**Kick-off: 24-bay 4U JBOD expansion enclosure**

Our storage customers run out of disk bays long before they run out of computing power. They need a rack enclosure that adds 24 SATA disks to a host and passes the link on to a further enclosure. We plan 2,000 a year, sold without disks.

**Disks.** 3.5-inch, 101.6 x 147 x 26.1 mm, up to 0.75 kg. Each takes 8 W when busy and 2 A at 12 V while starting. Its connector needs up to 20 N to mate.

**Swapping.** Disks and power supplies are changed live, without tools and with the case in its place; disks from the front. A disk must come free with less than 20 N at the fingers, yet a 30 N tug on a closed bay must not open it. Each disk shows its state at the front. Other repairs may need a screwdriver.

**Rack.** 19-inch, 4U (177.8 mm), posts 450 mm apart, M6 holes 465.1 mm apart. At most 750 mm deep over everything but cords. Our rails carry 45 kg; their keyholes take 8 mm heads, on a 92 mm pitch starting 47.5 mm behind the post's face and 66 mm above the case's underside. Someone drawing the case out may pull 100 N on each side. Empty, one person carries it: 22 kg at most.

**Connections.** Dual SFF-8644, eight PCIe lanes. Mains 100 to 240 V through C13 cords.

**Surroundings.** Rooms at 0 to 40 °C, air from front to rear, leaving at 55 °C at most with all disks busy. One failed power supply or fan must not change that. Class A emissions. Plastic parts over 4 g must be UL 94 V-0.

**Cost.** €850 from the factory without disks, with tools spread over three years.

We have machining, moulding, welding, sheet-metal, press, painting and board-assembly shops, and regular suppliers of castings, extrusions, springs, turned parts, cables and electronics.

---

## What 24 live disks ask for

- **Heat:** 24 x 8 W is 192 W. With fans, electronics and the supplies' own losses I allow 240 W. Three 7 W fans leave 27 W for the last two, and whether that is enough has yet to be worked out. From 40 to 55 °C that needs 240 / (1.13 x 1005 x 15) = 0.014 m³/s, or 14 l/s.
- **Starting:** 24 x 2 A is 48 A at 12 V, so the disks must not all start together.
- **Weight:** the disks add 18 kg.
- **Plugging:** 24 x 20 N puts up to 480 N on whatever carries the sockets.
- **Holding:** a closed bay resists 30 N but opens below 20 N, so holding and releasing need separate parts.

## Fitting 24 disks into one face

| Choice | Taken | Rival | Why the rival loses |
|---|---|---|---|
| Bays | flat, 4 columns of 6 | on edge | two rows need 203 mm of height; one row holds 438 / 28.2 = 15.5, so 15 |
| | | upright, loaded from above | the case must be drawn out for each swap |
| Catch | lever and separate button | snap catch and handle | it cannot hold 30 N and let go below 20 N |
| Fans | three of 80 mm | two of 120 mm | one failure leaves one of two, not two of three |
| Power | two bought 550 W CRPS modules | our own supply | its development and approval are spread over only 4,000 a year |
| Cages, trays, covers | 0.8 mm steel | 1.2 mm | about 8 kg becomes 12 kg, and the case passes 22 kg |

The height is tight. Floor 1.2, six rows of 28.2, 2.4 more for each of two cages, a 0.15 gap and a 0.8 cover make 176.15 mm. Four decks in 1.2 mm sheet would add 1.6 mm and leave 0.05 mm of the 4U. In each bay the disk has 0.5 mm above it.

Each column has its own pair of walls. Above each cage's lowest row, trays slide on ledges cut and bent out of these walls, at the same places on both sides, so a single shared divider would lack the metal. Two decks and eight walls are welded into a closed box, which keeps the walls from leaning. There are two such boxes.

The base is 1.2 mm, as the bought studs for the rails ask. Behind the cages come the backplane, a space for cables, the fan wall and the supplies.

## A catch that holds 30 N and opens with a finger

The lever turns on a 2 mm pin. When it is shut, two lugs sit behind a tab of the cage wall. The button covers the lever's tongue by 1.4 mm and slides 2 mm to free it. Its spring gives 0.96 N/mm: 3.4 N at rest and 5.3 N when pushed.

A torsion spring swings the lever out to 38°. From there to 63° its heel pries the tray out by 4.1 mm, a mean arm of 4.1 / 0.436 rad = 9.4 mm. The tip is 76 mm from the pin, so 20 N at the connector costs 20 x 9.4 / 76 = 2.5 N.

Lamps on the backplane are to shine through a clear pipe along the tray, which therefore needs no wiring.

## Keeping air moving and radio noise in

Air enters through the levers' windows: 24 x 356 mm² is 85 cm², or 1.6 m/s at 14 l/s. Behind each window a thin steel shield with hexagonal holes closes the bay to radio noise. Its springy fingers touch the wall, the stop and the tray or deck above.

The fans hang in holders on a wall across the case, left of the supplies. With the rear cover off, each lifts out by hand. The rear grille has 672 holes of 5 x 5 mm, 168 cm², more than the three fan bores together. The sides have no vents: 125 holes of 3 mm ahead of the fan wall, 8.8 cm² beside the windows' 85, would admit air that has not passed the disks, and holes behind it would let air out at the side.

## Twenty millimetres of ear

Rack screws, handle and controls share an ear about 20 mm wide. A fixed handle would have to stand in the 86 mm below the screws, and the controls would need another housing. I put both into one grip that covers the screws and tips forward 57° to bare them. Rubber washers squeezed by a fifth hold it up. The price is a flat cable that bends at the hinge.

## Power and data

Both supplies feed one 12 V board, with a fused lead to each of six backplane strips. Each strip is to start one disk at a time. The strips' start switches and lamps and the 12 V board's fuses are not in the model yet. I estimate 6 x 4.3 A plus 3 A for the controller, 29 A of one supply's 45 A. A PCIe switch on the controller serves a four-port SATA controller for each strip, and the output.

## Which pieces earn a tool

A €15,000 tool over three years adds €2.50 to each of 6,000 cases, but €0.10 to each of 144,000 trays. So the large sheets are punched and folded, and the repeated pieces get dies.

| Pieces | Material | Process | What it asks of the shape |
|---|---|---|---|
| Base, backplane frame | galvanised steel 1.2 | turret punch, brake | one bend radius, forms clear of bends |
| Covers, decks, fan wall, rear panel, supply cage | galvanised steel 0.8 | turret punch; brake for all but the decks | the same |
| Cover tongue, supply shelf | galvanised steel 0.8 | laser; brake for the tongue | plain outlines |
| Cage walls, tray pans; grip hinges | galvanised steel 0.8; 1.2 | progressive die | an edge to carry the strip |
| Ears | steel 2.0 | punch, brake, powder coat | one fold |
| Shield | stainless spring steel 0.2 | progressive die | bend radii of 4 to 6 thicknesses |
| Bezel, lever, caps, grips, fan holder, power button | PC-ABS V-0 | injection mould | draft, cored bosses |
| Release button | acetal | injection mould | one slide |
| Light pipe, lamp guide | clear PC | polished mould | gentle bends |
| Springs | spring steel | coiling | room for preload |
| Heat sink | aluminium 6063 | extrude, saw, drill, anodise | even fins |
| Boards | FR4 | etch, place, reflow | clear screw heads |

Supplies, guarded fans, rubber mounts, connectors, studs, pins, rivets and screws are bought.

## From bare base to full case

1. Press standoffs and studs into the base. Rivet in the welded cages and the front cover.
2. Screw the strips to their frame and lower it behind the cages.
3. Rivet in the fan wall and hang the fans. Add the supply cage with its board, then the rear panel.
4. Screw in the controller and lay the cables.
5. Screw on the finished ears, threading the control lead.
6. Slide the rear cover forward and screw it. Insert supplies and trays.

## Check against the brief

The model that follows has unfinished boards, which hold up its release.

| Target | Verdict |
|---|---|
| 24 disks of the given size | met; 0.5 mm free in height |
| Live swaps without tools | met in layout: trays at the front, supplies at the rear, each with its own latch; live plugging to be tested |
| Disk state at the front | open: each tray has a light pipe with two rods, but the lamps behind it must be laid out before release |
| Under 20 N to free a disk | 5.3 N at the button, 2.5 N at the lever; friction to be tested |
| 30 N tug | met by calculation: under 20 MPa in tongue and button, 47 MPa in the steel tab; the plastics yield near 50 MPa, the steel above 140 MPa |
| Rack and 4U | met: 482.6 mm over the ears, holes 465.1 mm apart, 448 mm over the studs, 176.15 mm high |
| Depth 750 mm | met: 670 mm from grip to supply latch |
| 22 kg empty, 45 kg on the rails | met: 18.7 kg, and 36.7 kg with disks |
| 100 N on each grip | to be tested; about 32 MPa where the pin bears on plastic |
| 55 °C exhaust, one fan stopped | to be tested; the 14 l/s must come through the bays alone, and what two fans draw through them, less what runs back through the third, has yet to be worked out |
| One supply failed | met for running: 240 W of 550 W; the starting peak is to be tested |
| Host link and output | missed: the ports are placed, but the controller's storage lanes, clocks and boot memories are not laid out; this must be finished, and its room on the board and share of the 240 W worked out |
| Rails' keyholes | met: five studs a side with 8 mm heads, on the 92 mm pitch from 47.5 mm behind the post's face, and 66 mm up |
| Mains 100 to 240 V, C13 cords | met: each bought supply is rated for it and has a C14 inlet |
| Class A emissions | to be tested |
| V-0 over 4 g | met for the parts we mould, as the acetal and clear ones are lighter; for the fans, supply sockets and supplies, mains inlets included, our order demands it, and the makers' proof is still to come; the boards' FR4 is V-0 by grade, but the order for the 5 g switch chip must ask for it too |
| €850 | not costed; all pieces, tools and work must be priced before we release it; bought supplies, punched large sheets and dies only for repeated pieces serve it |

Weak spots, which I accept but for the first:

- No flap closes a stopped fan, so some air runs back through it. This one I can't accept yet: if two fans then bring less than 14 l/s through the bays, the holders need flaps.
- Changing a fan means undoing two cover screws.
- The 12 V board and the controller have no spare.
- With all sockets pushed at once, I estimate that the worst moves 0.4 mm; this is to be tested.

design.py (build123d, millimetres) builds the pieces and their assembly, and ends with product, the parts list, where each made piece names the folder of its shop programs. Its other words: bodies: what moves as one, the first standing still; joins: how the copies of a body hold; joints: a tree, each at 0 in the pose drawn; stops: copies that meet at the end of a range; springs: their two ends; cables: drawn only; order: each copy with the way it comes from, and how far; show: about six seconds of the product at work; bends: pressed aside as the other moves; yearly: how many are made in a year; spec: the ratings, loads, sizes and flows of such a product; tools: tool points with their payload. Part 1 of 3:

FILE: design.py
"""24-bay 4U disk expansion enclosure. The front edge of the steel case lies at y = 0."""

import math

from build123d import *


# ---- Case
WIDTH, HEIGHT, DEPTH = 442.4, 176.15, 630.2
PROUD = 8.2  # tray faces before the case
SHEET, BASE_T, EAR_T = 0.8, 1.2, 2.0  # each is bent on a radius of its own thickness
REAR = DEPTH - PROUD - SHEET
WALL_OUT = WIDTH / 2 - SHEET
WALL_IN = WALL_OUT - BASE_T
WALL_TOP = 174.5
ROOF = HEIGHT - SHEET
SKIRT, COVER_SEAM = 15, 170
COVER_OUT = WIDTH / 2 + 0.2  # the rear cover slides, with this play a side
SMALL_HOLE = 3  # for the rear lamps, and two of the spare holes
STUD_HOLE, RAIL_Z = 5.4, 66
RAIL_YS = [47.5 + 92 * k for k in (0, 1, 2, 4, 5)]
COVER_PIN, COVER_PIN_YS, COVER_PIN_Z, COVER_SLIDE = 4, (459, 554), 168, 9
COVER_RIVETS, COVER_SCREWS = [(32, 167.5), (124, 167.5)], [(615, 167.5)]
SPARE_HOLES = [(217, 7.5), (264, 7.5), (217, 27), (264, 27), (566, 157), (596, 157)]
WALL_PIPS = [(241, 98), (241, 155)]
CHANNEL_YS, CHANNEL_Z, CHANNEL_W, CHANNEL_H = (23.5, 246), 106, 12, 1.5  # the panel lead's way along the right wall
LEAD_W, LEAD_NOTCH, LEAD_SLOT, LEAD_SLOT_Y = 6.5, 20, 1.5, 26  # the lead lies in a notch under the ear's leg, and enters the channel by a slot
FLOOR_RIB_YS = (235, 335, 395)
RIVET_D, RIVET_HOLE, FLUSH_HEAD, FLUSH_CONE = 3.1, 3.2, 5.2, 120
M3_CLEAR, FLANGE = 3.4, 14

# ---- Drive cages: two of 4 x 3 bays, one on the other
COLUMN, ROW = WALL_IN / 2, 28.2
CAGE_DEPTH, CAGE_FLANGE = 160, 11
CAGE_H = 3 * ROW + 3 * SHEET
BAY_W, BAY_H = COLUMN - 2 * SHEET, ROW - SHEET
COLUMN_XS = [(k - 1.5) * COLUMN for k in range(4)]
CAGE_ZS = [BASE_T, BASE_T + CAGE_H]
BAY_ZS = [2 * SHEET + BAY_H / 2 + k * ROW for k in range(3)]  # over a cage's underside
ROW_ZS = sorted((z + up for z in CAGE_ZS for up in BAY_ZS), reverse=True)
LEDGE, LEDGES = 5.8, [(3, 10.5, -1), (18, 36, -1), (39, 76, 1), (79, 116, 1), (119, 156, 1)]  # from, to, and cut from above or below
PEG_YS, PEG_IN = (20, 140), 6.5
RIB_H, RIB_UP, RIB_YS = 2, 7.5, [(41, 115), (133, 153)]
TAB_Y, TAB_REACH, TAB_W = 1.4, 2, 12
STOP_Y, STOP_REACH, STOP_W, STOP_UPS = 12.4, 1.4, 7, (-8.2, -8.2, 8.2)  # the bezels' stops, clear of the collars
CAGE_RIVETS = ([(62, 12.5), (106, 12.5), (150, 12.5), (22, 34), (22, 72), (106, 39.5), (62, 66.8), (150, 66.8)], [(106, 39.5), (62, 66.8), (150, 66.8)])
CAGE_EAR_SCREWS = ([(21.5, 9.3), (14.2, 25.8), (14.2, 61.8)], [(14.2, 53.8), (21.5, 65.8)])
EAR_SCREWS = [(y, z + up) for z, spots in zip(CAGE_ZS, CAGE_EAR_SCREWS) for y, up in spots]

# ---- Tray, about its bay's middle. Mouldings are drawn face up: their z is the height before the case.
DRAFT, WALL = 0.75, 1.5
FACE_XS, FACE_H, SEAM_X, SEAM_GAP = (-49.3, 53.4), 26.2, 32.5, 0.7
RECESS_XS, RECESS_H, FLOOR_H, FLOOR_Z = (-43.5, 47), 14.3, 8.6, 4.4
WINDOW_XS, WINDOW_BAR_XS, RAMP_X = (-26.6, 17.2), (-12, 2.6), 21.5
BUTTON_XS, BUTTON_H, BUTTON_Z, BUTTON_TRAVEL, CATCH = (29.3, 42.5), 7.4, 5.2, 2, 1.4
LAMP_X, LAMP_UP = 50.3, 2.85
HEX_AF, HEX_PITCH, HEX_X = 3.9, 4.7, -25.9
PIVOT_X, PIVOT_Z, PIVOT_D, KNUCKLE_R, PIVOT_L = -44, -2.4, 2, 3, 23
PIVOT_GRIP, GRIP_PIN_GRIP, CLINCH = 0.03, 0.04, 0.1  # shanks stand this much over their holes, the pins' knurls 0.15 more
LEVER_POP, LEVER_SWING, EJECT = 38, 63, 4.1
LEVER_OVER, CAM_YS, HEEL_W, TAIL = 0.5, (4.1, 6.3), 6, (6, 8.4)
NOSE_X, HEEL_X, HEEL_Z, BUTTON_FOOT_X = -53.8, -50.9, 4.4, 49
DECK_Z, BEZEL_Z, BEZEL_END, BEZEL_END_T, BEZEL_SCREW_XS = PIVOT_Z - 1.9, -12, -40, 2.5, (-33.5, 24)
BUTTON_SPRING = dict(wire=0.4, outer=3.2, active_coils=12, free_length=14.5, fitted_length=11)
SPRING_SEAT_X, SPRING_Z = 47, 0.3
COIL_WIRE, COIL_R, COIL_TURNS, COIL_PITCH, COIL_LEG, COIL_PRELOAD = 0.6, 1.6, 10.5, 0.65, 9, 95
SHIELD_T, FINGER_UP, FINGER_W, FINGER_PRESS = 0.2, 8.5, 3, 0.6  # the fingers are drawn free, into the wall that they press on
FINGER_Y = 7.5  # their crests; the tips, when pressed, stay behind the open lever
TOP_FINGER_XS, TOP_FINGER_W, WING_UP, WING_W, WING_PRESS = range(-40, 41, 10), 2.5, 7.8, 6, 0.3
DRIVE_W, DRIVE_L, DRIVE_H = 101.6, 147, 26.1  # 3.5-inch drive, SFF-8301
DRIVE_Y = 22
DRIVE_END, DRIVE_Z = DRIVE_Y + DRIVE_L, SHEET - BAY_H / 2
DRIVE_SCREW_YS, DRIVE_SCREW_Z = (DRIVE_END - 28.5, DRIVE_END - 28.5 - 101.6), DRIVE_Z + 6.35  # SFF-8301 side holes
SMALL_DRIVE_HOLES = [((DRIVE_W - 69.85 + s * 61.72) / 2, DRIVE_END - d) for s in (-1, 1) for d in (14, 90.6)]  # 2.5-inch drive, SFF-8201
SATA_X, SATA_Z = 20.7, DRIVE_Z + 3.5  # SFF-8323 connector
PAN_OUT, PAN_Y = DRIVE_W / 2 + 0.15 + SHEET, SHIELD_T - BEZEL_Z
PIPE_W, PIPE_H, PIPE_PEG_YS, PIPE_END_UP = 1.4, 1.8, (30, 95, 166), 2.1
PAN_END, SKI_W, SKI_RISE, DRIVE_SCREW_L = DRIVE_END + 3, 7, 1.6, 4
TRAY_TRAVEL = 175

# ---- Inside
SOCKET_H, STRIP_T, BOARD_T = 9.5, 2.0, 1.6
STRIP_Y = DRIVE_END + 4.5
STRIP_XS, STRIP_ZS = (-182, 217.7), (-13.5, 8.5)  # they pass the walls' dimples
SOCKET_XS, SOCKET_SPAN = [x + SATA_X for x in COLUMN_XS], 50
STRIP_SCREW_XS, STRIP_SCREW_Z = [x for socket in SOCKET_XS for x in (socket - SOCKET_SPAN / 2, socket + SOCKET_SPAN / 2)], -6.5  # one at each end of a socket
STRIP_STANDOFF, STANDOFF_HOLE, DIMPLE = 4, 4.2, 1.2
FRAME_Y, FRAME_TOP = STRIP_Y + STRIP_T + STRIP_STANDOFF - BASE_T, ROOF - SHEET - 0.4
POST_W, POST_RIB, FRAME_RAIL, FRAME_BEAM = 62, dict(type="emboss", l=146, w=24, r=2, h=4), 7, 36  # a ribbed post behind each column of sockets, under a deep top flange
FRAME_OVALS, FRAME_ROUNDS = [(187, 30), (187, 75)], [(187, 120), (193, 150)]
FAN_WALL_Y, FAN_WALL_RIVET_ZS = 277, (14, 85, 154)
FAN_XS, FAN_Z, FAN_S, FAN_T, FAN_P, FAN_BORE, FAN_HUB = (-150, -35, 80), 56, 80, 25, 71.5, 76.4, 35  # 80 mm fans
HOLDER_S, HOLDER_DECK, HOLDER_WALL, MOUNT_GAP, SEAL_GAP = 88, 4.5, 2, 1.5, 0.3
HOOK_X, HOOK, HOOK_LIFT = 49, dict(type="lance", w=8, l=13, h=3), 11  # the holders' lugs drop into hooks
HANDLE_W, HANDLE_UP, HANDLE_PEG_D, HANDLE_PEG_UP = 20, 100, 5, 86
GROMMETS, GROMMET_HOLE, GROMMET_BORE = [(-92, 135), (165, 135)], 30, 16
PANEL_RIVET_ZS, PANEL_RIVET_Y = (12, 51, 90.5, 130), REAR - 7
FLOOR_RIVET_XS = (-140, -20, 100)
GRILLE, GRILLE_PITCH, GRILLE_COUNT, GRILLE_AT = 5, 6.5, (48, 14), (-40, 92)
EARTH_AT, TIE_SLOT, TIE_XS, TIE_Z = (140, 130), (2.5, 6), (160, 166, 194, 200), 100  # a bonding screw, and slots for the mains cords' ties
PSU_W, PSU_L, PSU_H, PSU_CARD_Z = 73.5, 185, 40, 9.3  # CRPS
PSU_PLAY, PSU_STANDOFF, PSU_Y = 0.3, 1.5, REAR + SHEET
PSU_X = WALL_IN - PSU_STANDOFF - SHEET - PSU_PLAY - PSU_W / 2
PSU_OUT, PSU_PITCH = PSU_W / 2 + PSU_PLAY + SHEET, PSU_H + 0.5 + 2 * SHEET
PSU_ZS = [BASE_T, BASE_T + PSU_PITCH]
PSU_TOP, PSU_RIVET_YS, PSU_RIVET_ZS = PSU_ZS[1] + PSU_H + 0.8 + SHEET, (522, 596), (10, 75)
PSU_FOOT_X = PSU_X - PSU_OUT - 7
LATCH_ZS, LATCH_ROOT, LATCH_SWING = (13, 31), -50, 4
PSU_FRONT, PSU_STOP, PSU_LEDGE = PSU_Y - PSU_L, 9.4, 11
PDB_Y, PDB_W, PDB_ZS, PDB_T, PDB_SOCKET_H = PSU_FRONT - 18, 73, (3, 105), 2.0, 15
PDB_SCREWS, PDB_TAB_W, PDB_TAB_L = [(x, z) for z in (21, 75) for x in (-32.5, 32.5)], 11, 11
PDB_WINDOW = (-17, 17), (20, 44)  # air for the lower supply
CONTROLLER_AT, CONTROLLER_W, CONTROLLER_L = (-90, REAR - 82, 8), 210, 160
CONTROLLER_SCREWS = [(x, y) for y in (-73, 58) for x in (-98, 0, 98)]
PORT_XS, PORT_W, PORT_H, PORT_L, PORT_Y = (-60, -25), 25.5, 13, 38, 64  # dual SFF-8644
REAR_LAMP_XS, REAR_LAMP_UP = (15, 25, 35), 2
STRIP_DATA, STRIP_POWER, PANEL_PLUG_AT = (20, -2.5), (134, -0.5), (0, 105)  # plugs on the boards
PDB_PLUGS, PDB_CONTROL = [(13.5 * (n % 4) - 21.75, 77 + 20 * (n // 4)) for n in range(7)], (18, 96)
DATA_PLUGS, FAN_PLUGS = [(32 * n - 80, -62) for n in range(6)], [(15 * n + 29, -22) for n in range(3)]
POWER_IN, CONTROL_IN, PANEL_IN = (90, -25), (97, -3), (99.5, 36)
CHIP_AT, CHIP_S, CHIP_H, PAD_T = (-42, 0), 27, 2.4, 0.5
SINK_S, SINK_H, SINK_BASE, SINK_FIN, SINK_PITCH, SINK_PINS = 56, 24, 4, 1.2, 6, [(-21, -21), (21, 21)]

# ---- Ears. Mouldings are drawn face up, with y as the height over the floor.
RACK_W, RACK_PITCH, RACK_HOLE_ZS = 482.6, 465.1, (94.5, 110.4)  # 19-inch rack, EIA-310
RACK_HEAD_ROOM = 7  # round the axis of an M6 rack screw, ISO 7045
EAR_ZS, EAR_LEG, EAR_NOTCH, EAR_NOTCH_ZS, EAR_RIB_ZS = (1, 175.3), 27, 19, (33, 118), (38, 95)
CAP_W, CAP_FRONT = 20, 15.5
EAR_X = (RACK_W - CAP_W) / 2
UPPER_CAP = [(114.5, 12.4), (128.5, 12.4), (134.5, CAP_FRONT), (EAR_ZS[1], CAP_FRONT)]
LOWER_CAP = [(EAR_ZS[0], CAP_FRONT), (31.5, CAP_FRONT), (38.5, 7.6), (46, 7.6), (48.5, 5.9)]
UPPER_CAP_SCREWS, LOWER_CAP_SCREWS, HINGE_SCREWS = (142, 166), (9, 24), (55, 67, 81)
GRIP_ZS, GRIP_BODY, GRIP_FRONT, GRIP_LIP, GRIP_WALL = (49, 118), (51.3, 114), 23.3, 17, 1.8
GRIP_PIVOT, GRIP_PIN, GRIP_SWING, GRIP_RELIEF, HINGE_OUT, HINGE_TOP = (55, 7.4), 3, 57, 90, 7, RACK_HOLE_ZS[0] - RACK_HEAD_ROOM
WASHER_D, WASHER_T, PANEL_PLAY = 6, 1.5, 0.3  # the rubber washers are drawn free, and squeezed by a fifth
PILL_Z, PILL_L, PILL_W, PILL_DEPTH = 91.7, 29, 7.6, 0.7
INSET_GAP, INSET_FRONT, PILL_BAR_Z = 1.1, GRIP_FRONT - 0.2, 97.8
POWER_Z, POWER_D, PANEL_LAMP_ZS = 102, 6, (81.2, 85, 88.8)
PANEL_FRONT, PANEL_W, PANEL_ZS, PANEL_SCREW_ZS = 15, 15, (68, 111), (73, 94.6)
SWITCH_W, SWITCH_H, SWITCH_BODY_H, PLUNGER_D, SWITCH_TRAVEL = 6, 5, 3.5, 3.5, 0.25

SIDES = (-1, 1)
CUT, KEEP = Mode.SUBTRACT, Mode.INTERSECT
UP = (Align.CENTER, Align.CENTER, Align.MIN)
LEFT, RIGHT, FORE, AFT, BELOW, ABOVE = (-1, 0, 0), (1, 0, 0), (0, -1, 0), (0, 1, 0), (0, 0, -1), (0, 0, 1)
FACE_UP = Location(Plane.XZ)


# ---- Features that many pieces share
def tan(degrees):
    return math.tan(math.radians(degrees))


def span(size, middle=0):
    return middle - size / 2, middle + size / 2


def at(point, way, along=None):
    """A place whose z points that way."""
    return Location(Plane(point, x_dir=along or (AFT if way[0] else RIGHT), z_dir=way))


def on_wall(sides, spots, x=WALL_OUT, inward=False):
    return [at((s * x, y, z), (-s if inward else s, 0, 0)) for s in sides for y, z in spots]


def slab(xs, ys, zs, mode=Mode.ADD):
    with Locations(tuple(sum(v) / 2 for v in (xs, ys, zs))):
        Box(*(abs(b - a) for a, b in (xs, ys, zs)), mode=mode)


def holes(d, places, depth=2.2):
    with Locations(*places):
        Cylinder(d / 2, 2 * depth, mode=CUT)


def prism(plane, points, levels):
    """An outline in that plane, run from one level to the other; a third number rounds that corner."""
    with BuildPart() as part:
        with BuildSketch(plane.offset(min(levels))) as outline:
            Polygon(*[p[:2] for p in points], align=None)
            for u, v, r in (p for p in points if len(p) == 3):
                fillet(outline.vertices().sort_by_distance((u, v, 0))[0], r)
        extrude(amount=abs(levels[1] - levels[0]), dir=plane.z_dir)
    return part.part


def drafted(xs, ys, zs, radii=(0, 0), draft=DRAFT, true_at=None):
    """A block that narrows from the first of zs to the second, and is xs by ys at true_at; radii: its left and right corners."""
    more = abs((zs[1] if true_at is None else true_at) - zs[0]) * tan(draft)
    with BuildPart() as block:
        with BuildSketch() as foot:
            with Locations((sum(xs) / 2, sum(ys) / 2)):
                Rectangle(abs(xs[1] - xs[0]) + 2 * more, abs(ys[1] - ys[0]) + 2 * more)
            for corners, r in zip(foot.vertices().group_by(Axis.X), radii):
                if r:
                    fillet(corners, r)
        extrude(amount=abs(zs[1] - zs[0]), taper=draft)
    return Pos(0, 0, zs[0]) * (block.part if zs[1] > zs[0] else block.part.mirror(Plane.XY))


def turned(profile):
    """Points (radius, z) turned about z."""
    with BuildPart() as part:
        with BuildSketch(Plane.XZ):
            Polygon(*profile, align=None)
        revolve(axis=Axis.Z)
    return part.part


def boss(d, pilot, root, tip, depth):
    """A drafted screw boss that hangs from root to tip."""
    return turned([(0, root), (d / 2 + (root - tip) * tan(1), root), (d / 2, tip), (pilot / 2, tip), (pilot / 2 - depth * tan(0.6), tip + depth), (0, tip + depth)])


def flange(t, start, end, inward, up, height):
    """A bend and its leg; start and end lie where the two outer faces would meet."""
    plane = Plane(start, x_dir=inward, z_dir=Vector(inward).cross(Vector(up)))
    with BuildPart() as part:
        with BuildSketch(plane):
            with Locations((2 * t, 2 * t)):
                Circle(2 * t)
                Circle(t, mode=CUT)
            Rectangle(2 * t, 2 * t, align=Align.MIN, mode=KEEP)
            with Locations((0, 2 * t)):
                Rectangle(t, height - 2 * t, align=Align.MIN)
        run = Vector(end) - Vector(start)
        extrude(amount=run.length, dir=run.normalized())
    return part.part


def bent_strips(planes, points, t, radius, side, width):
    """Strips of sheet: one face follows the points in each plane, and the metal lies to that side."""
    with BuildPart() as strips:
        with BuildSketch(*[plane.offset(-width / 2) for plane in planes]):
            with BuildLine():
                FilletPolyline(*points, radius=radius)
                offset(amount=t, side=side)
            make_face()
        extrude(amount=width, dir=planes[0].z_dir)
    return list(strips.solids())


def strike(t, forms):
    """Press forms into a sheet: (tool, places), each place on the face from which the form rises."""
    for tool, places in forms:
        kind, h, d = tool["type"], tool.get("h", 0), tool.get("d", 0)
        with BuildPart() as metal:
            if kind == "emboss":
                with BuildSketch():
                    Circle(d / 2 + h) if d else RectangleRounded(tool["l"] + 2 * h, tool["w"] + 2 * h, tool["r"] + h)
                extrude(amount=h, taper=45)
                room = Pos(0, 0, -t) * metal.part
                if "hole" in tool:
                    room += Cylinder(tool["hole"] / 2, h, align=UP, mode=Mode.PRIVATE)
            elif kind == "lance" and h:
                root, tip = -tool["l"] / 2, tool["l"] / 2 - h * (math.sqrt(2) - 1)
                add(prism(Plane.YZ, [(root, -t), (root, 0), (root + h, h), (tip, h), (tip, h - t), (root + h, h - t)], span(tool["w"])))
                room = prism(Plane.YZ, [(root, -t), (root + t, 0), (-root, 0), (-root, -t)], span(tool["w"]))
            elif kind == "lance":
                slab(span(tool["w"]), span(t, -tool["l"] / 2), (0, tool["l"] - t / 2))
                room = Pos(0, t / 4, -t / 2) * Box(tool["w"], tool["l"] - t / 2, t, mode=Mode.PRIVATE)
            elif kind == "extrude":
                if h:
                    Cylinder((tool["tap"] + t) / 2, h, align=UP)
                room = Pos(0, 0, -t) * Cylinder(tool["tap"] / 2, t + h, align=UP, mode=Mode.PRIVATE)
            elif kind == "halfshear":
                Cylinder(d / 2, h, align=UP)
                room = Pos(0, 0, -t) * metal.part
            elif kind == "countersink":
                r = tool["hole"] / 2
                room = turned([(0, 0), (d / 2, 0), (r, (r - d / 2) / tan(tool["cone"] / 2)), (r, -t), (0, -t)])
        with Locations(*places):
            if h or kind == "lance":
                add(metal.part)
            add(room, mode=CUT)


SUNK = dict(type="countersink", d=FLUSH_HEAD, hole=RIVET_HOLE, cone=FLUSH_CONE)
COLLAR = dict(type="extrude", tap=3, h=1)  # 1.8 of M3 thread in the thin sheet, for screws tightened to 0.5 N m

# ---- Where the fasteners stand, by the stage that puts them in
RIVETS = {
    "cages": on_wall(SIDES, [(y, z + up) for z, spots in zip(CAGE_ZS, CAGE_RIVETS) for y, up in spots]),
    "fan wall": on_wall(SIDES, [(FAN_WALL_Y + 7, z) for z in FAN_WALL_RIVET_ZS]) + [at((x, FAN_WALL_Y + 7, 0), BELOW) for x in FLOOR_RIVET_XS],
    "supply cage": on_wall([1], [(y, z) for y in PSU_RIVET_YS for z in PSU_RIVET_ZS]) + [at((PSU_FOOT_X, y, 0), BELOW) for y in PSU_RIVET_YS],
    "rear panel": on_wall([-1], [(PANEL_RIVET_Y, z) for z in PANEL_RIVET_ZS]) + on_wall([1], [(PANEL_RIVET_Y, z) for z in PANEL_RIVET_ZS[2:]])
    + [at((x, PANEL_RIVET_Y, 0), BELOW) for x in FLOOR_RIVET_XS],
}
CONTROLLER = Pos(*CONTROLLER_AT)
CHIP = CONTROLLER * Pos(*CHIP_AT, BOARD_T)
SINK = CHIP * Pos(0, 0, CHIP_H + PAD_T)
STRIPS = [Pos(0, STRIP_Y + STRIP_T, z) * FACE_UP for z in ROW_ZS]
PDB = Pos(PSU_X, PDB_Y, 0) * FACE_UP
HOLDERS = [at((x, FAN_WALL_Y + SHEET, FAN_Z), AFT) for x in FAN_XS]
EARS = [Pos(s * EAR_X, 0, 0) * FACE_UP for s in SIDES]
PANEL = EARS[1] * Pos(0, 0, PANEL_FRONT - BOARD_T)
BAYS = [Pos(x, 0, z) for z in ROW_ZS for x in COLUMN_XS]
STANDOFFS = [Pos(CONTROLLER_AT[0] + x, CONTROLLER_AT[1] + y, 0) for x, y in CONTROLLER_SCREWS]
STRIP_STANDOFFS = [strip * Pos(x, STRIP_SCREW_Z, -STRIP_STANDOFF) for strip in STRIPS for x in STRIP_SCREW_XS]
PAN_HEADS = {
    "strips": [strip * Pos(x, STRIP_SCREW_Z, STRIP_T) for strip in STRIPS for x in STRIP_SCREW_XS],
    "frame": on_wall(SIDES, FRAME_OVALS + FRAME_ROUNDS, WALL_OUT - DIMPLE),
    "distribution": [PDB * Pos(x, z, PDB_T) for x, z in PDB_SCREWS],
    "controller": [CONTROLLER * Pos(x, y, BOARD_T) for x, y in CONTROLLER_SCREWS],
}
LONG_RIVETS = on_wall(SIDES, COVER_RIVETS, WIDTH / 2)

def behind_ear(s, heights):
    return [at((s * EAR_X, 0, z), AFT) for z in heights]

FLUSH_SCREWS = {("hinge", s): behind_ear(s, HINGE_SCREWS) for s in SIDES} | {("leg", s): on_wall([s], EAR_SCREWS, WALL_OUT + EAR_T) for s in SIDES}
FLUSH_SCREWS["cover"] = on_wall(SIDES, COVER_SCREWS, COVER_OUT)
FLUSH_SCREWS["floor"] = [at((k * COLUMN, FRAME_Y + 8, 0), BELOW) for k in (-1, 0, 1)]  # the frame carries the dividers' load
CAP_SCREWS = {s: behind_ear(s, UPPER_CAP_SCREWS + LOWER_CAP_SCREWS) for s in SIDES}


def every(table):
    return [place for places in table.values() for place in places]


# ---- Case
BASE_FORMS = [
    (SUNK, every(RIVETS) + FLUSH_SCREWS["floor"] + on_wall([-1], SPARE_HOLES[2:])),
    (COLLAR, on_wall(SIDES, COVER_SCREWS, WALL_IN, True)),
    (dict(type="halfshear", d=6, h=0.5), on_wall([-1], WALL_PIPS, WALL_IN, True)),
    (dict(type="emboss", d=6.5, h=DIMPLE, hole=M3_CLEAR), on_wall(SIDES, FRAME_ROUNDS, WALL_IN, True)),
    (dict(type="emboss", l=15, w=7.5, r=2, h=DIMPLE, hole=M3_CLEAR), on_wall(SIDES, FRAME_OVALS, WALL_IN, True)),
    (dict(type="emboss", l=300, w=10, r=2, h=1.5), [at((0, y, BASE_T), ABOVE) for y in FLOOR_RIB_YS]),
    (dict(type="emboss", l=CHANNEL_YS[1] - CHANNEL_YS[0], w=CHANNEL_W, r=2, h=CHANNEL_H), on_wall([1], [(sum(CHANNEL_YS) / 2, CHANNEL_Z)])),
    (dict(type="emboss", l=38, w=5, r=2, h=CHANNEL_H), [at((WALL_OUT, CHANNEL_YS[1] - 2.5, 138), RIGHT, ABOVE)]),
]


def make_base():
    with BuildPart() as base:
        slab(span(2 * WALL_OUT - 4 * BASE_T), (0, REAR), (0, BASE_T))
        for s in SIDES:
            add(flange(BASE_T, (s * WALL_OUT, 0, 0), (s * WALL_OUT, REAR, 0), (-s, 0, 0), ABOVE, WALL_TOP))
        for y in COVER_PIN_YS:  # L slots for the cover's pins
            slab(span(WIDTH), (y - 2.5, y + COVER_SLIDE + 2.5), span(5, COVER_PIN_Z), CUT)
            slab(span(WIDTH), span(5, y + COVER_SLIDE), (COVER_PIN_Z, HEIGHT), CUT)
        strike(BASE_T, BASE_FORMS)
        holes(SMALL_HOLE, on_wall([-1], SPARE_HOLES[:2]))
        slab(span(8, WALL_OUT), (0, LEAD_NOTCH), span(LEAD_W, CHANNEL_Z), CUT)
        slab(span(8, WALL_OUT), span(LEAD_SLOT, LEAD_SLOT_Y), span(LEAD_W, CHANNEL_Z), CUT)
        holes(RIVET_HOLE, on_wall(SIDES, EAR_SCREWS + COVER_RIVETS))
        holes(STUD_HOLE, on_wall(SIDES, [(y, RAIL_Z) for y in RAIL_YS]))
        holes(STANDOFF_HOLE, STANDOFFS)
    return base.part


FRONT_COVER_FORMS, REAR_COVER_FORMS = [(SUNK, LONG_RIVETS)], [(SUNK, FLUSH_SCREWS["cover"])]
COVER_PINS = on_wall(SIDES, [(y, COVER_PIN_Z) for y in COVER_PIN_YS], COVER_OUT, True)


def make_front_cover():
    with BuildPart() as cover:
        slab(span(WIDTH - 4 * SHEET), (0, COVER_SEAM), (ROOF, HEIGHT))
        for s in SIDES:
            add(flange(SHEET, (s * WIDTH / 2, EAR_LEG + 0.5, HEIGHT), (s * WIDTH / 2, COVER_SEAM, HEIGHT), (-s, 0, 0), BELOW, SKIRT))
        strike(SHEET, FRONT_COVER_FORMS)
    return cover.part


def make_rear_cover():
    front, back, half = COVER_SEAM + 0.3, REAR + SHEET, COVER_OUT - 2 * SHEET
    with BuildPart() as cover:
        slab((-half, half), (front, back - 2 * SHEET), (ROOF, HEIGHT))
        for s in SIDES:
            add(flange(SHEET, (s * COVER_OUT, front, HEIGHT), (s * COVER_OUT, back - 2 * SHEET, HEIGHT), (-s, 0, 0), BELOW, SKIRT))
        add(flange(SHEET, (2 - half, back, HEIGHT), (half - 2, back, HEIGHT), FORE, BELOW, SKIRT))
        strike(SHEET, REAR_COVER_FORMS)
        holes(COVER_PIN, COVER_PINS)
    return cover.part


TONGUE_L, TONGUE_YS = 400, (COVER_SEAM - 8.5, COVER_SEAM - 3.5, COVER_SEAM + 18)


def make_cover_tongue():  # its front is bent down, to lead under the front cover
    (tip, knee, back), under = TONGUE_YS, ROOF - SHEET
    with BuildPart() as tongue:
        add(bent_strips([Plane.YZ], [(tip, under - 0.9), (knee, under), (back, under)], SHEET, SHEET, Side.LEFT, TONGUE_L))
    return tongue.part


def deck_pegs():
    return [(x + s * (COLUMN / 2 - PEG_IN), y) for x in COLUMN_XS for s in SIDES for y in PEG_YS]


DECK_FORMS = [(dict(type="halfshear", d=3, h=0.45), [at((x, y, SHEET), ABOVE) for x, y in deck_pegs()])]


def make_cage_deck():
    with BuildPart() as deck:
        slab(span(2 * WALL_IN - 2 * BASE_T), (0, CAGE_DEPTH), (0, SHEET))
        strike(SHEET, DECK_FORMS)
    return deck.part


def wall_forms(way):
    """Of a cage wall whose back lies at x = 0 and whose bay lies that way."""
    x, inward = way * SHEET, (way, 0, 0)
    forms = [
        (COLLAR, [at((x, y, z), inward) for spots in CAGE_EAR_SCREWS for y, z in spots]),
        *[(dict(type="emboss", l=b - a, w=2, r=0.5, h=RIB_H), [at((x, (a + b) / 2, z + RIB_UP), inward) for z in BAY_ZS]) for a, b in RIB_YS],
        *[(dict(type="lance", w=b - a, l=LEDGE, rise=90), [at((x, (a + b) / 2, z - ROW / 2 + up * LEDGE / 2), inward, (0, up * way, 0)) for z in BAY_ZS[1:]]) for a, b, up in LEDGES],
    ]
    if way > 0:  # the tabs that the levers work on
        reach = TAB_REACH + SHEET / 2
        forms.append((dict(type="lance", w=TAB_W, l=reach, rise=90), [at((x, TAB_Y + (SHEET + reach) / 2, z), inward, BELOW) for z in BAY_ZS]))
    else:
        reach = STOP_REACH + SHEET / 2
        forms.append((dict(type="lance", w=STOP_W, l=reach, rise=90), [at((x, STOP_Y + (SHEET - reach) / 2, z + up), inward, BELOW) for z, up in zip(BAY_ZS, STOP_UPS)]))
    return forms


def cage_wall(way):
    with BuildPart() as wall:
        slab((0, way * SHEET), (0, CAGE_DEPTH), (3 * SHEET, CAGE_H - 3 * SHEET))
        for z, inward in ((SHEET, ABOVE), (CAGE_H - SHEET, BELOW)):
            add(flange(SHEET, (0, 0, z), (0, CAGE_DEPTH, z), inward, (way, 0, 0), CAGE_FLANGE))
            holes(3.3, [Pos(way * PEG_IN, y, z) for y in PEG_YS])
        strike(SHEET, wall_forms(way))
        holes(RIVET_HOLE, [at((0, y, z), RIGHT) for y, z in CAGE_RIVETS[0] + [(y, z - CAGE_ZS[1]) for y, z in COVER_RIVETS]], SHEET)
    return wall.part


def make_latch_wall():
    return cage_wall(1)


def make_guide_wall():
    return cage_wall(-1)


FRAME_OUT = WALL_IN - DIMPLE
FRAME_FORMS = [
    (COLLAR, on_wall(SIDES, FRAME_OVALS + FRAME_ROUNDS, FRAME_OUT - BASE_T, True) + [at(screw.position + (0, 0, 2 * BASE_T), ABOVE) for screw in FLUSH_SCREWS["floor"]]),
    (POST_RIB, [at((x, FRAME_Y + BASE_T, HEIGHT / 2), AFT, ABOVE) for x in SOCKET_XS]),
]


def bulkhead(t, y, half, top, width=FLANGE, top_width=FLANGE):
    """A plate across the case with a flange to the rear at each edge."""
    low, high, side = BASE_T + 2 * t, top - 2 * t, half - 2 * t
    with BuildPart() as plate:
        slab((-side, side), (y, y + t), (low, high))
        for s in SIDES:
            add(flange(t, (s * half, y, low + 2), (s * half, y, high - 2), (-s, 0, 0), AFT, width))
        for z, inward, leg in ((BASE_T, ABOVE, FLANGE), (top, BELOW, top_width)):
            add(flange(t, (2 - side, y, z), (side - 2, y, z), inward, AFT, leg))
    return plate.part


def make_backplane_frame():
    posts = [-206 - POST_W / 2, *SOCKET_XS]
    with BuildPart() as frame:
        add(bulkhead(BASE_T, FRAME_Y, FRAME_OUT, FRAME_TOP, 21, FRAME_BEAM))
        for left, right in zip(posts, posts[1:]):
            slab((left + POST_W / 2, right - POST_W / 2), span(4, FRAME_Y), (FRAME_RAIL, FRAME_TOP - FRAME_RAIL), CUT)
        strike(BASE_T, FRAME_FORMS)
        holes(STANDOFF_HOLE, STRIP_STANDOFFS)
    return frame.part


FAN_WALL_FORMS = [(HOOK, [at((x + s * HOOK_X, FAN_WALL_Y + SHEET, FAN_Z), AFT, LEFT) for x in FAN_XS for s in SIDES])]


def make_fan_wall():
    with BuildPart() as wall:
        add(bulkhead(SHEET, FAN_WALL_Y, WALL_IN, ROOF))
        strike(SHEET, FAN_WALL_FORMS)
        holes(FAN_BORE, HOLDERS)
        holes(HANDLE_PEG_D + 1, [holder * Pos(0, -HANDLE_PEG_UP) for holder in HOLDERS])
        holes(GROMMET_HOLE, [at((x, FAN_WALL_Y, z), AFT) for x, z in GROMMETS])
        holes(RIVET_HOLE, RIVETS["fan wall"])
    return wall.part


REAR_PANEL_FORMS = [(dict(COLLAR, tap=4, h=1.1), [at((EARTH_AT[0], REAR - SHEET, EARTH_AT[1]), FORE)])]


def make_rear_panel():
    low, high, side = BASE_T + 2 * SHEET, ROOF - 2 * SHEET, WALL_IN - 2 * SHEET
    bay_x, bay_top, board = PSU_X - PSU_OUT - 0.2, PSU_TOP + 0.2, CONTROLLER_AT[2] + BOARD_T
    with BuildPart() as panel:
        slab((-side, side), (REAR - SHEET, REAR), (low, high))
        slab((bay_x, WALL_IN), span(4, REAR), (0, bay_top), CUT)
        for s, foot in zip(SIDES, (low + 2, bay_top)):
            add(flange(SHEET, (s * WALL_IN, REAR, foot), (s * WALL_IN, REAR, HEIGHT - SKIRT), (-s, 0, 0), FORE, FLANGE))
        add(flange(SHEET, (2 - side, REAR, BASE_T), (bay_x, REAR, BASE_T), ABOVE, FORE, FLANGE))
        add(flange(SHEET, (2 - side, REAR, ROOF), (side - 2, REAR, ROOF), BELOW, FORE, FLANGE))
        with BuildSketch(Plane.XZ.offset(-REAR)):
            with Locations(*[(CONTROLLER_AT[0] + x, board + PORT_H / 2) for x in PORT_XS]):
                Rectangle(PORT_W + 1, PORT_H + 1)
            with Locations(*[(CONTROLLER_AT[0] + x, board + REAR_LAMP_UP) for x in REAR_LAMP_XS]):
                Circle(SMALL_HOLE / 2)
            with Locations(*[(x, TIE_Z) for x in TIE_XS]):
                Rectangle(*TIE_SLOT)
        extrude(amount=SHEET, mode=CUT)
        strike(SHEET, REAR_PANEL_FORMS)
        holes(RIVET_HOLE, RIVETS["rear panel"])
        with Locations(at((GRILLE_AT[0], REAR, GRILLE_AT[1]), AFT)):
            with GridLocations(GRILLE_PITCH, GRILLE_PITCH, *GRILLE_COUNT):
                Box(GRILLE, GRILLE, 4, mode=CUT)
    return panel.part


SUPPLY_CAGE_FORMS = [
    (dict(type="emboss", d=7, h=PSU_STANDOFF, hole=RIVET_HOLE), on_wall([1], [(y, z) for y in PSU_RIVET_YS for z in PSU_RIVET_ZS], PSU_X + PSU_OUT)),
    (dict(type="lance", w=30, l=PSU_LEDGE, rise=90), [at((PSU_X + s * (PSU_OUT - SHEET), y, PSU_ZS[1] - 1.5 * SHEET + PSU_LEDGE / 2), (-s, 0, 0), (0, -s, 0)) for s in SIDES for y in (465, 530, 595)]),
    # Stops for the supplies' cases; they stand in the way of the card of one that is upside down
    (dict(type="lance", w=10, l=PSU_STOP, rise=90),
     [at((PSU_X + s * (PSU_OUT - SHEET), PSU_FRONT + (PSU_STOP - SHEET) / 2, z + PSU_H - PSU_CARD_Z), (-s, 0, 0), (0, 0, s)) for s in SIDES for z in PSU_ZS]),
    (COLLAR, [at((PSU_X + x, PDB_Y + SHEET, z), AFT) for x, z in PDB_SCREWS]),
]


def make_supply_cage():  # two CRPS bays
    front, left, right = PSU_FRONT + 1, PSU_X - PSU_OUT, PSU_X + PSU_OUT
    with BuildPart() as cage:
        slab(span(2 * PSU_OUT - 4 * SHEET, PSU_X), (front, REAR), (PSU_TOP - SHEET, PSU_TOP))
        add(flange(SHEET, (right, front, PSU_TOP), (right, REAR, PSU_TOP), LEFT, BELOW, PSU_TOP - BASE_T))
        add(flange(SHEET, (left, front, PSU_TOP), (left, REAR, PSU_TOP), RIGHT, BELOW, PSU_TOP - BASE_T - 2 * SHEET))
        add(flange(SHEET, (left + SHEET, front, BASE_T), (left + SHEET, REAR - FLANGE - 2, BASE_T), ABOVE, LEFT, FLANGE))
        for s in SIDES:  # the walls run on round the stops
            slab(span(SHEET, PSU_X + s * (PSU_OUT - SHEET / 2)), (front - 5, front), (PDB_SCREWS[0][1] - PDB_TAB_W / 2, PSU_TOP - 3 * SHEET))
        for x, z in PDB_SCREWS:  # tabs for the distribution board
            s = math.copysign(1, x)
            slab(span(SHEET, PSU_X + s * (PSU_OUT - SHEET / 2)), (PDB_Y + 2 * SHEET, front), span(PDB_TAB_W, z))
            add(flange(SHEET, *[(PSU_X + s * PSU_OUT, PDB_Y, end) for end in span(PDB_TAB_W, z)], AFT, (-s, 0, 0), PDB_TAB_L))
        for z in PSU_ZS:  # seats for the supplies' latches
            slab(span(4, left), (PSU_Y - 15, PSU_Y - 7.2), span(12, z + sum(LATCH_ZS) / 2), CUT)
        strike(SHEET, SUPPLY_CAGE_FORMS)
        holes(RIVET_HOLE, RIVETS["supply cage"][-2:])
    return cage.part


def make_supply_shelf():  # on the cage's ledges
    with BuildPart() as shelf:
        slab(span(PSU_W + 0.2, PSU_X), (PSU_FRONT, REAR), (PSU_ZS[1] - SHEET, PSU_ZS[1]))
    return shelf.part


def make_fan_holder():  # seat for an 80 mm fan
    inside, lug = span(HOLDER_S - 2 * HOLDER_WALL), HOOK["l"] / 2 - HOLDER_WALL - SHEET
    with BuildPart() as holder:
        add(drafted(span(HOLDER_S), span(HOLDER_S), (0, 22), (5, 5)))
        add(drafted(span(2 * HOOK_X + 12), (-12, lug), (0, HOLDER_WALL), (2, 2)))
        # A springy handle: its peg latches in the fan wall, and its rib is pinched to free and lift it
        add(drafted(span(HANDLE_W), (-HANDLE_UP, 0), (0, HOLDER_WALL), (2, 2)))
        add(drafted(span(HANDLE_W - 5), span(1.3, 2 - HANDLE_UP), (HOLDER_WALL, 10)))
        with Locations((0, -HANDLE_PEG_UP)):
            add(turned([(0, 0), (HANDLE_PEG_D / 2, 0), (HANDLE_PEG_D / 2 - 0.05, -0.7), (0, -0.7)]))
        add(drafted(inside, inside, (22, HOLDER_DECK), (3, 3), true_at=22), mode=CUT)
        add(drafted(inside, inside, (0, HOLDER_DECK - HOLDER_WALL), (3, 3)), mode=CUT)
        with Locations((0, 0, HOLDER_DECK)):  # a collar closes the gap that the rubber mounts leave
            Cylinder(FAN_BORE / 2 + 1.5, MOUNT_GAP - SEAL_GAP, align=UP)
        slab(span(8), (-HOLDER_S, -FAN_S / 2), (19.5, 22), CUT)  # the lead's notch
        holes(FAN_BORE, [Pos(0, 0, HOLDER_DECK)])
        holes(4.3, [Pos(s * FAN_P / 2, u * FAN_P / 2, HOLDER_DECK) for s in SIDES for u in SIDES])
    return holder.part


# ---- Ears
def ear_forms(s):
    return [
        (SUNK, FLUSH_SCREWS["hinge", s] + FLUSH_SCREWS["leg", s] + CAP_SCREWS[s]),
        (dict(type="emboss", l=8, w=2, r=0.5, h=1), on_wall([s], [(10.5, z) for z in EAR_RIB_ZS], WALL_OUT + EAR_T)),
    ]


def ear(s):
    x, (low, high) = s * WALL_OUT, EAR_ZS
    with BuildPart() as part:
        slab((x + s * 2 * EAR_T, s * RACK_W / 2), (-EAR_T, 0), EAR_ZS)
        add(flange(EAR_T, (x, -EAR_T, low), (x, -EAR_T, high), (s, 0, 0), AFT, EAR_LEG + EAR_T))
        slab(span(6, x), (EAR_NOTCH, EAR_LEG), EAR_NOTCH_ZS, CUT)  # room for the rail
        fillet([e for e in part.edges().filter_by(Axis.X).group_by(Axis.Y)[-1]], 3)
        if s > 0:  # the panel lead's window
            slab((x, x + 2 * EAR_T + 1), (-EAR_T, EAR_T + 1), span(LEAD_W, CHANNEL_Z), CUT)
        with BuildSketch(Plane.XZ):
            with Locations(*[(s * RACK_PITCH / 2, z) for z in RACK_HOLE_ZS]):
                SlotOverall(8, 6.8)
        extrude(amount=EAR_T, mode=CUT)
        strike(EAR_T, ear_forms(s))
    return part.part


def make_left_ear():
    return ear(-1)


def make_right_ear():
    return ear(1)

def ear_cap(front, screws):
    """A shell whose face follows the points (height, stand-out)."""
    (low, first), *steps, (high, last) = front
    inside, end = span(CAP_W - 2 * GRIP_WALL), RACK_HOLE_ZS[1] + RACK_HEAD_ROOM if last > first else low

    def under(drop, shift):
        return prism(Plane.YZ, [(low - 1, 0), (low - 1, first - drop), *[(z + shift, out - drop, 4) for z, out in steps], (high + 1, last - drop), (high + 1, 0)], span(30))

    with BuildPart() as cap:
        add(drafted(span(CAP_W), (low, high), (EAR_T, 20), (1.5, 1.5), true_at=EAR_T))
        add(under(0, 0), mode=KEEP)
        fillet([e for e in cap.edges() if min(v.Z for v in e.vertices()) > 5 and len([f for f in cap.faces() if e in f.edges() and abs(f.normal_at().Z) < 0.1]) == 1], 0.8)
        room = drafted(inside, (end + GRIP_WALL, high - GRIP_WALL), (EAR_T, 20), true_at=EAR_T)
        add(room & under(GRIP_WALL, math.copysign(0.7, last - first)), mode=CUT)
        if end > low:  # the rack screw's way in, behind the grip's lip
            add(drafted(inside, (low - 2, end), (20, EAR_T)), mode=CUT)
        with Locations(*[(0, z) for z in screws]):
            add(boss(6, 2.4, CAP_FRONT - 1, EAR_T, CAP_FRONT - GRIP_WALL - EAR_T))
    return cap.part


def make_upper_cap():
    return ear_cap(UPPER_CAP, UPPER_CAP_SCREWS)


def make_lower_cap():
    return ear_cap(LOWER_CAP, LOWER_CAP_SCREWS)


HINGE_FORMS = [(COLLAR, [at((0, z, EAR_T + BASE_T), ABOVE) for z in HINGE_SCREWS])]


def make_grip_hinge():
    z, out = GRIP_PIVOT
    with BuildPart() as hinge:
        slab(span(2 * HINGE_OUT - 4 * BASE_T), (z - 4, HINGE_TOP), (EAR_T, EAR_T + BASE_T))
        for s in SIDES:
            add(flange(BASE_T, (s * HINGE_OUT, z - 4, EAR_T), (s * HINGE_OUT, HINGE_TOP, EAR_T), (-s, 0, 0), ABOVE, out + 3.2 - EAR_T))
        fillet(hinge.edges().filter_by(Axis.X).group_by(Axis.Z)[-1], 3)
        holes(GRIP_PIN + 0.1, [at((0, z, out), RIGHT)], CAP_W)
        strike(BASE_T, HINGE_FORMS)
    return hinge.part


def grip_back():
    """The rear edge of a grip's side, from its upper lip to its lower: (height, stand-out, radius)."""
    (foot, head), (pin_z, pin_out) = GRIP_BODY, GRIP_PIVOT
    rear = pin_out - (pin_z - foot)
    return [(head, GRIP_LIP), (head - 0.8, EAR_T), (GRIP_RELIEF + 1.5, EAR_T), (GRIP_RELIEF + 0.5, 4.5), (pin_z + 6, 4.5), (pin_z + 4, rear), (foot + 0.4, rear, 3.2), (foot - 0.4, GRIP_LIP)]


def grip(controls):
    (low, high), (foot, head), (pin_z, pin_out), back = GRIP_ZS, GRIP_BODY, GRIP_PIVOT, GRIP_FRONT - GRIP_WALL
    inside = span(CAP_W - 2 * GRIP_WALL)
    side = [(low, GRIP_LIP), (low + 0.1, 19.8), (low + 7, GRIP_FRONT, 12), (high - 7, GRIP_FRONT, 12), (high - 0.1, 19.8), (high, GRIP_LIP), *grip_back()]
    sill = pin_out + 4.3
    room = [(foot + 2, sill), (foot + 2.2, back - 2.2), (low + 8, back), (high - 8, back), (head - 2.2, back - 1), (head - 2, 8), (high, 8), (high, 0), (low, 0), (low, sill)]
    with BuildPart() as part:
        add(drafted(span(CAP_W), (low - 2, high + 2), (EAR_T, 25), true_at=EAR_T))
        add(prism(Plane.YZ, side, span(30)), mode=KEEP)
        fillet([e for e in part.edges() if min(v.Z for v in e.vertices()) > 19.5 and abs(e.center().X) > 9], 0.8)
        add(drafted(inside, (low - 2, high + 2), (0, 25), true_at=pin_out) & prism(Plane.YZ, room, span(30)), mode=CUT)
        add(drafted(inside, (head + 0.1, high - GRIP_WALL), (GRIP_LIP, 19.4), draft=3), mode=CUT)  # the lip is cored out
        with BuildSketch(Plane.XY.offset(GRIP_FRONT)):
            with Locations((0, PILL_Z)):
                SlotOverall(PILL_L, PILL_W, rotation=90)
        extrude(amount=-PILL_DEPTH, mode=CUT)
        with BuildSketch(Plane.XY.offset(INSET_FRONT)):  # a panel stands in the recess
            bottom, top = PILL_Z - PILL_L / 2, PILL_BAR_Z if controls else PILL_Z + PILL_L / 2
            with Locations((0, (bottom + top) / 2)):
                SlotOverall(top - bottom - 2 * INSET_GAP, PILL_W - 2 * INSET_GAP, rotation=90)
            if controls:
                with Locations((0, PILL_BAR_Z + 0.2)):
                    Rectangle(PILL_W + 1, 0.6)
        extrude(amount=-PILL_DEPTH)
        rear = pin_out - (pin_z - foot)
        add(drafted(inside, (low, pin_z + 5), (rear - 0.1, rear + 0.9), draft=25), mode=CUT)  # leads over the washers
        holes(GRIP_PIN - GRIP_PIN_GRIP, [at((0, pin_z, pin_out), RIGHT)], CAP_W)
        if controls:
            holes(POWER_D + 0.4, [Pos(0, POWER_Z, GRIP_FRONT)])
            holes(2.4, [Pos(0, z, GRIP_FRONT) for z in PANEL_LAMP_ZS])
            with Locations(*[(0, z) for z in PANEL_SCREW_ZS]):
                add(boss(4.8, 1.8, back + 0.2, PANEL_FRONT, 6))
    return part.part


def make_left_grip():
    return grip(False)


def make_right_grip():
    return grip(True)


def make_power_button():
    foot, neck, r = PANEL_FRONT + SWITCH_H, GRIP_FRONT - GRIP_WALL - PANEL_PLAY, POWER_D / 2
    return turned([(0, foot), (r + 1, foot), (r + 1, neck), (r, neck), (r, INSET_FRONT - 0.4), (r - 0.4, INSET_FRONT), (0, INSET_FRONT)])


def make_lamp_guide():
    back, middle = GRIP_FRONT - GRIP_WALL, PANEL_LAMP_ZS[1]
    with BuildPart() as guide:
        slab(span(10), span(12, middle), (back - 1.4, back))
        with Locations(*[(0, z) for z in PANEL_LAMP_ZS]):
            add(turned([(0, PANEL_FRONT + 1.3), (1, PANEL_FRONT + 1.3), (1.1, back - 1), (1.1, INSET_FRONT), (0, INSET_FRONT)]))
        for s in SIDES:  # feet over the board
            add(drafted(span(1.2, s * 4.2), span(8, middle), (back - 1.4, PANEL_FRONT + PANEL_PLAY)))
    return guide.part


# ---- Tray
def recess(more=0, drop=0):
    """The bevelled channel across lever and bezel; grown and dropped, it is the wall behind it."""
    bevel = math.degrees(math.atan2((RECESS_H - FLOOR_H) / 2, PROUD - FLOOR_Z))
    return drafted((RECESS_XS[0] - more, RECESS_XS[1] + more), span(RECESS_H + 2 * more), (PROUD - drop, FLOOR_Z - drop), draft=bevel, true_at=PROUD - drop)


def side_view(points, ys):
    return prism(Plane.XZ, points, (-ys[0], -ys[1]))


def behind_lever():
    """The lever's rear edge clears the bezel, and runs round the pin"""
    back, edge = PIVOT_Z - KNUCKLE_R, DECK_Z + LEVER_OVER
    return side_view([(-80, 1), (FACE_XS[0] + 1.7, 1), (PIVOT_X - KNUCKLE_R, PIVOT_Z), (PIVOT_X - 2.5, back, 2), (PIVOT_X + 2.3, back, 2), (PIVOT_X + 3.5, edge), (60, edge), (60, -30), (-80, -30)], span(60))


def button_window():
    return drafted((BUTTON_XS[0] - 0.5, BUTTON_XS[1] + BUTTON_TRAVEL), span(BUTTON_H + 0.4), (BEZEL_Z, FLOOR_Z + 0.5), draft=3, true_at=FLOOR_Z)


def shut(x, z):
    """Where a point of the lever lies when it is shut, if it lies x and z from the pin at full swing."""
    turn = Vector(x, z).rotate(Axis.Z, -LEVER_SWING)
    return PIVOT_X + turn.X, PIVOT_Z + turn.Y


def cam_band(s):
    return drafted((-79, PIVOT_X + 9), (s * CAM_YS[0], s * CAM_YS[1]), (PROUD - 1, BEZEL_Z), true_at=PIVOT_Z)


def cam_plate(s):
    """Round the pin, beside the coil: its nose hooks behind the cage's tab, its tail stops on the bezel's end wall"""
    root, top, lug = FACE_XS[0], PROUD - 1, -TAB_Y - SHEET - 0.1
    wall = BEZEL_END - PIVOT_X - (PROUD - BEZEL_Z) * tan(DRAFT)
    outline = [(root + 0.3, top), (root - 0.3, lug), (NOSE_X, lug), (NOSE_X + 0.2, lug - 1.5), *[shut(wall, -z) for z in TAIL[::-1]],
               (PIVOT_X + 1.5, PIVOT_Z - 2.9), (PIVOT_X + KNUCKLE_R, PIVOT_Z), (PIVOT_X + KNUCKLE_R + 0.2, top)]
    return (side_view(outline, span(FACE_H)) & cam_band(s)) - recess()


def make_lever():
    left, right, back, under, half = FACE_XS[0], SEAM_X - SEAM_GAP / 2, PIVOT_Z - KNUCKLE_R, FLOOR_Z - WALL, FLOOR_H / 2
    tip = BUTTON_XS[0] - 0.2
    outside = drafted((left, right), span(FACE_H), (back, PROUD), (2, 0))
    with BuildPart() as lever:
        add(outside)
        chamfer([e for e in lever.edges().group_by(Axis.Z)[-1] if e.center().X < right - 0.1], 0.4)
        add(drafted((left + WALL, right + 5), span(FACE_H - 2 * WALL), (back, PROUD - WALL), (0.8, 0)), mode=CUT)
        add(recess(WALL / 2, WALL) & outside)
        slab((WINDOW_XS[1], RAMP_X + 1), span(FLOOR_H + WALL), (under - WALL, under))
        add(recess(), mode=CUT)
        slab(WINDOW_XS, span(FLOOR_H), (0, FLOOR_Z), CUT)
        add(side_view([(WINDOW_XS[1], under + 0.1), (RAMP_X, FLOOR_Z), (WINDOW_XS[1], FLOOR_Z)], span(FLOOR_H)), mode=CUT)
        for x in WINDOW_BAR_XS:
            slab(span(1.2, x), span(FLOOR_H + WALL), (under - 1.5, under + 0.5))
        slab((tip, right + 1), span(BUTTON_H + 1), (0, FLOOR_Z), CUT)
        add(behind_lever(), mode=CUT)
        # Tongue with its ramp, spring seat, and the heel that pries on the tab
        nose = BUTTON_XS[0] + CATCH
        add(side_view([(tip - 2, under), (tip, under), (tip, 2.4), (nose, 2.4), (nose, 2), (nose - 2, 0), (tip - 2, 0)], span(BUTTON_H - 0.4)))
        slab(span(WALL, PIVOT_X + COIL_LEG - 1), span(FLOOR_H + 1), (PIVOT_Z + COIL_R + COIL_WIRE / 2, under))
        add(side_view([(left + 0.3, HEEL_Z + 1.7), (HEEL_X, HEEL_Z + 0.6), (HEEL_X, HEEL_Z), (left + 0.3, HEEL_Z - 1)], span(HEEL_W)))
        for s in SIDES:
            add(cam_plate(s))
        holes(PIVOT_D + 0.2, [at((PIVOT_X, 0, PIVOT_Z), AFT)], FACE_H)
    return lever.part


def make_bezel():
    left, seam, right, deck = BEZEL_END, SEAM_X + SEAM_GAP / 2, FACE_XS[1], DECK_Z - WALL
    inside = span(FACE_H - 2 * WALL)
    block = drafted((seam, right), span(FACE_H), (BEZEL_Z, PROUD), (0, 2))
    with BuildPart() as bezel:
        add(block)
        chamfer([e for e in bezel.edges().group_by(Axis.Z)[-1] if e.center().X > seam + 0.1], 0.4)
        add(drafted((left, seam + 5), span(FACE_H), (BEZEL_Z, DECK_Z), true_at=PROUD))
        add(drafted((left + BEZEL_END_T, right - WALL), inside, (BEZEL_Z, deck), (0, 0.8), true_at=PROUD - WALL), mode=CUT)
        add(drafted((seam + WALL, right - WALL), inside, (BEZEL_Z, PROUD - WALL), (0, 0.8)), mode=CUT)
        add(recess(WALL / 2, WALL) & block)
        add(drafted((SPRING_SEAT_X, SPRING_SEAT_X + 1.3), span(8), (PROUD - WALL, -2.5), true_at=SPRING_Z))
        add(recess(), mode=CUT)
        add(button_window(), mode=CUT)
        slab((WINDOW_XS[0] - 2, WINDOW_XS[1] + 2), span(17), (deck, DECK_Z), CUT)
        for s in SIDES:
            slab(span(1.3, LAMP_X), span(PIPE_H + 0.3, s * LAMP_UP), (PROUD - WALL, PROUD), CUT)
        # Knuckles, and screw bosses ribbed to the walls
        knuckle = side_view([(left + 1, BEZEL_Z), (PIVOT_X - KNUCKLE_R - 0.1, BEZEL_Z), (PIVOT_X - KNUCKLE_R + 0.1, PIVOT_Z + KNUCKLE_R, 2.8),
                             (PIVOT_X + KNUCKLE_R - 0.1, PIVOT_Z + KNUCKLE_R, 2.8), (PIVOT_X + KNUCKLE_R, DECK_Z), (left + 1, DECK_Z)], span(30))
        for s in SIDES:
            add(knuckle & drafted((-60, 0), (s * 8.7, s * 11.45), (BEZEL_Z, 2), true_at=PIVOT_Z))
        holes(PIVOT_D - PIVOT_GRIP, [at((PIVOT_X, 0, PIVOT_Z), AFT)], FACE_H)
        with Locations(*[(x, 0) for x in BEZEL_SCREW_XS]):
            add(boss(4.6, 1.8, deck + 0.2, BEZEL_Z, 6.5))
            add([drafted(span(1), (s * 1.6, s * (FACE_H - WALL) / 2), (deck + 0.2, BEZEL_Z + 1)) for s in SIDES])
    return bezel.part
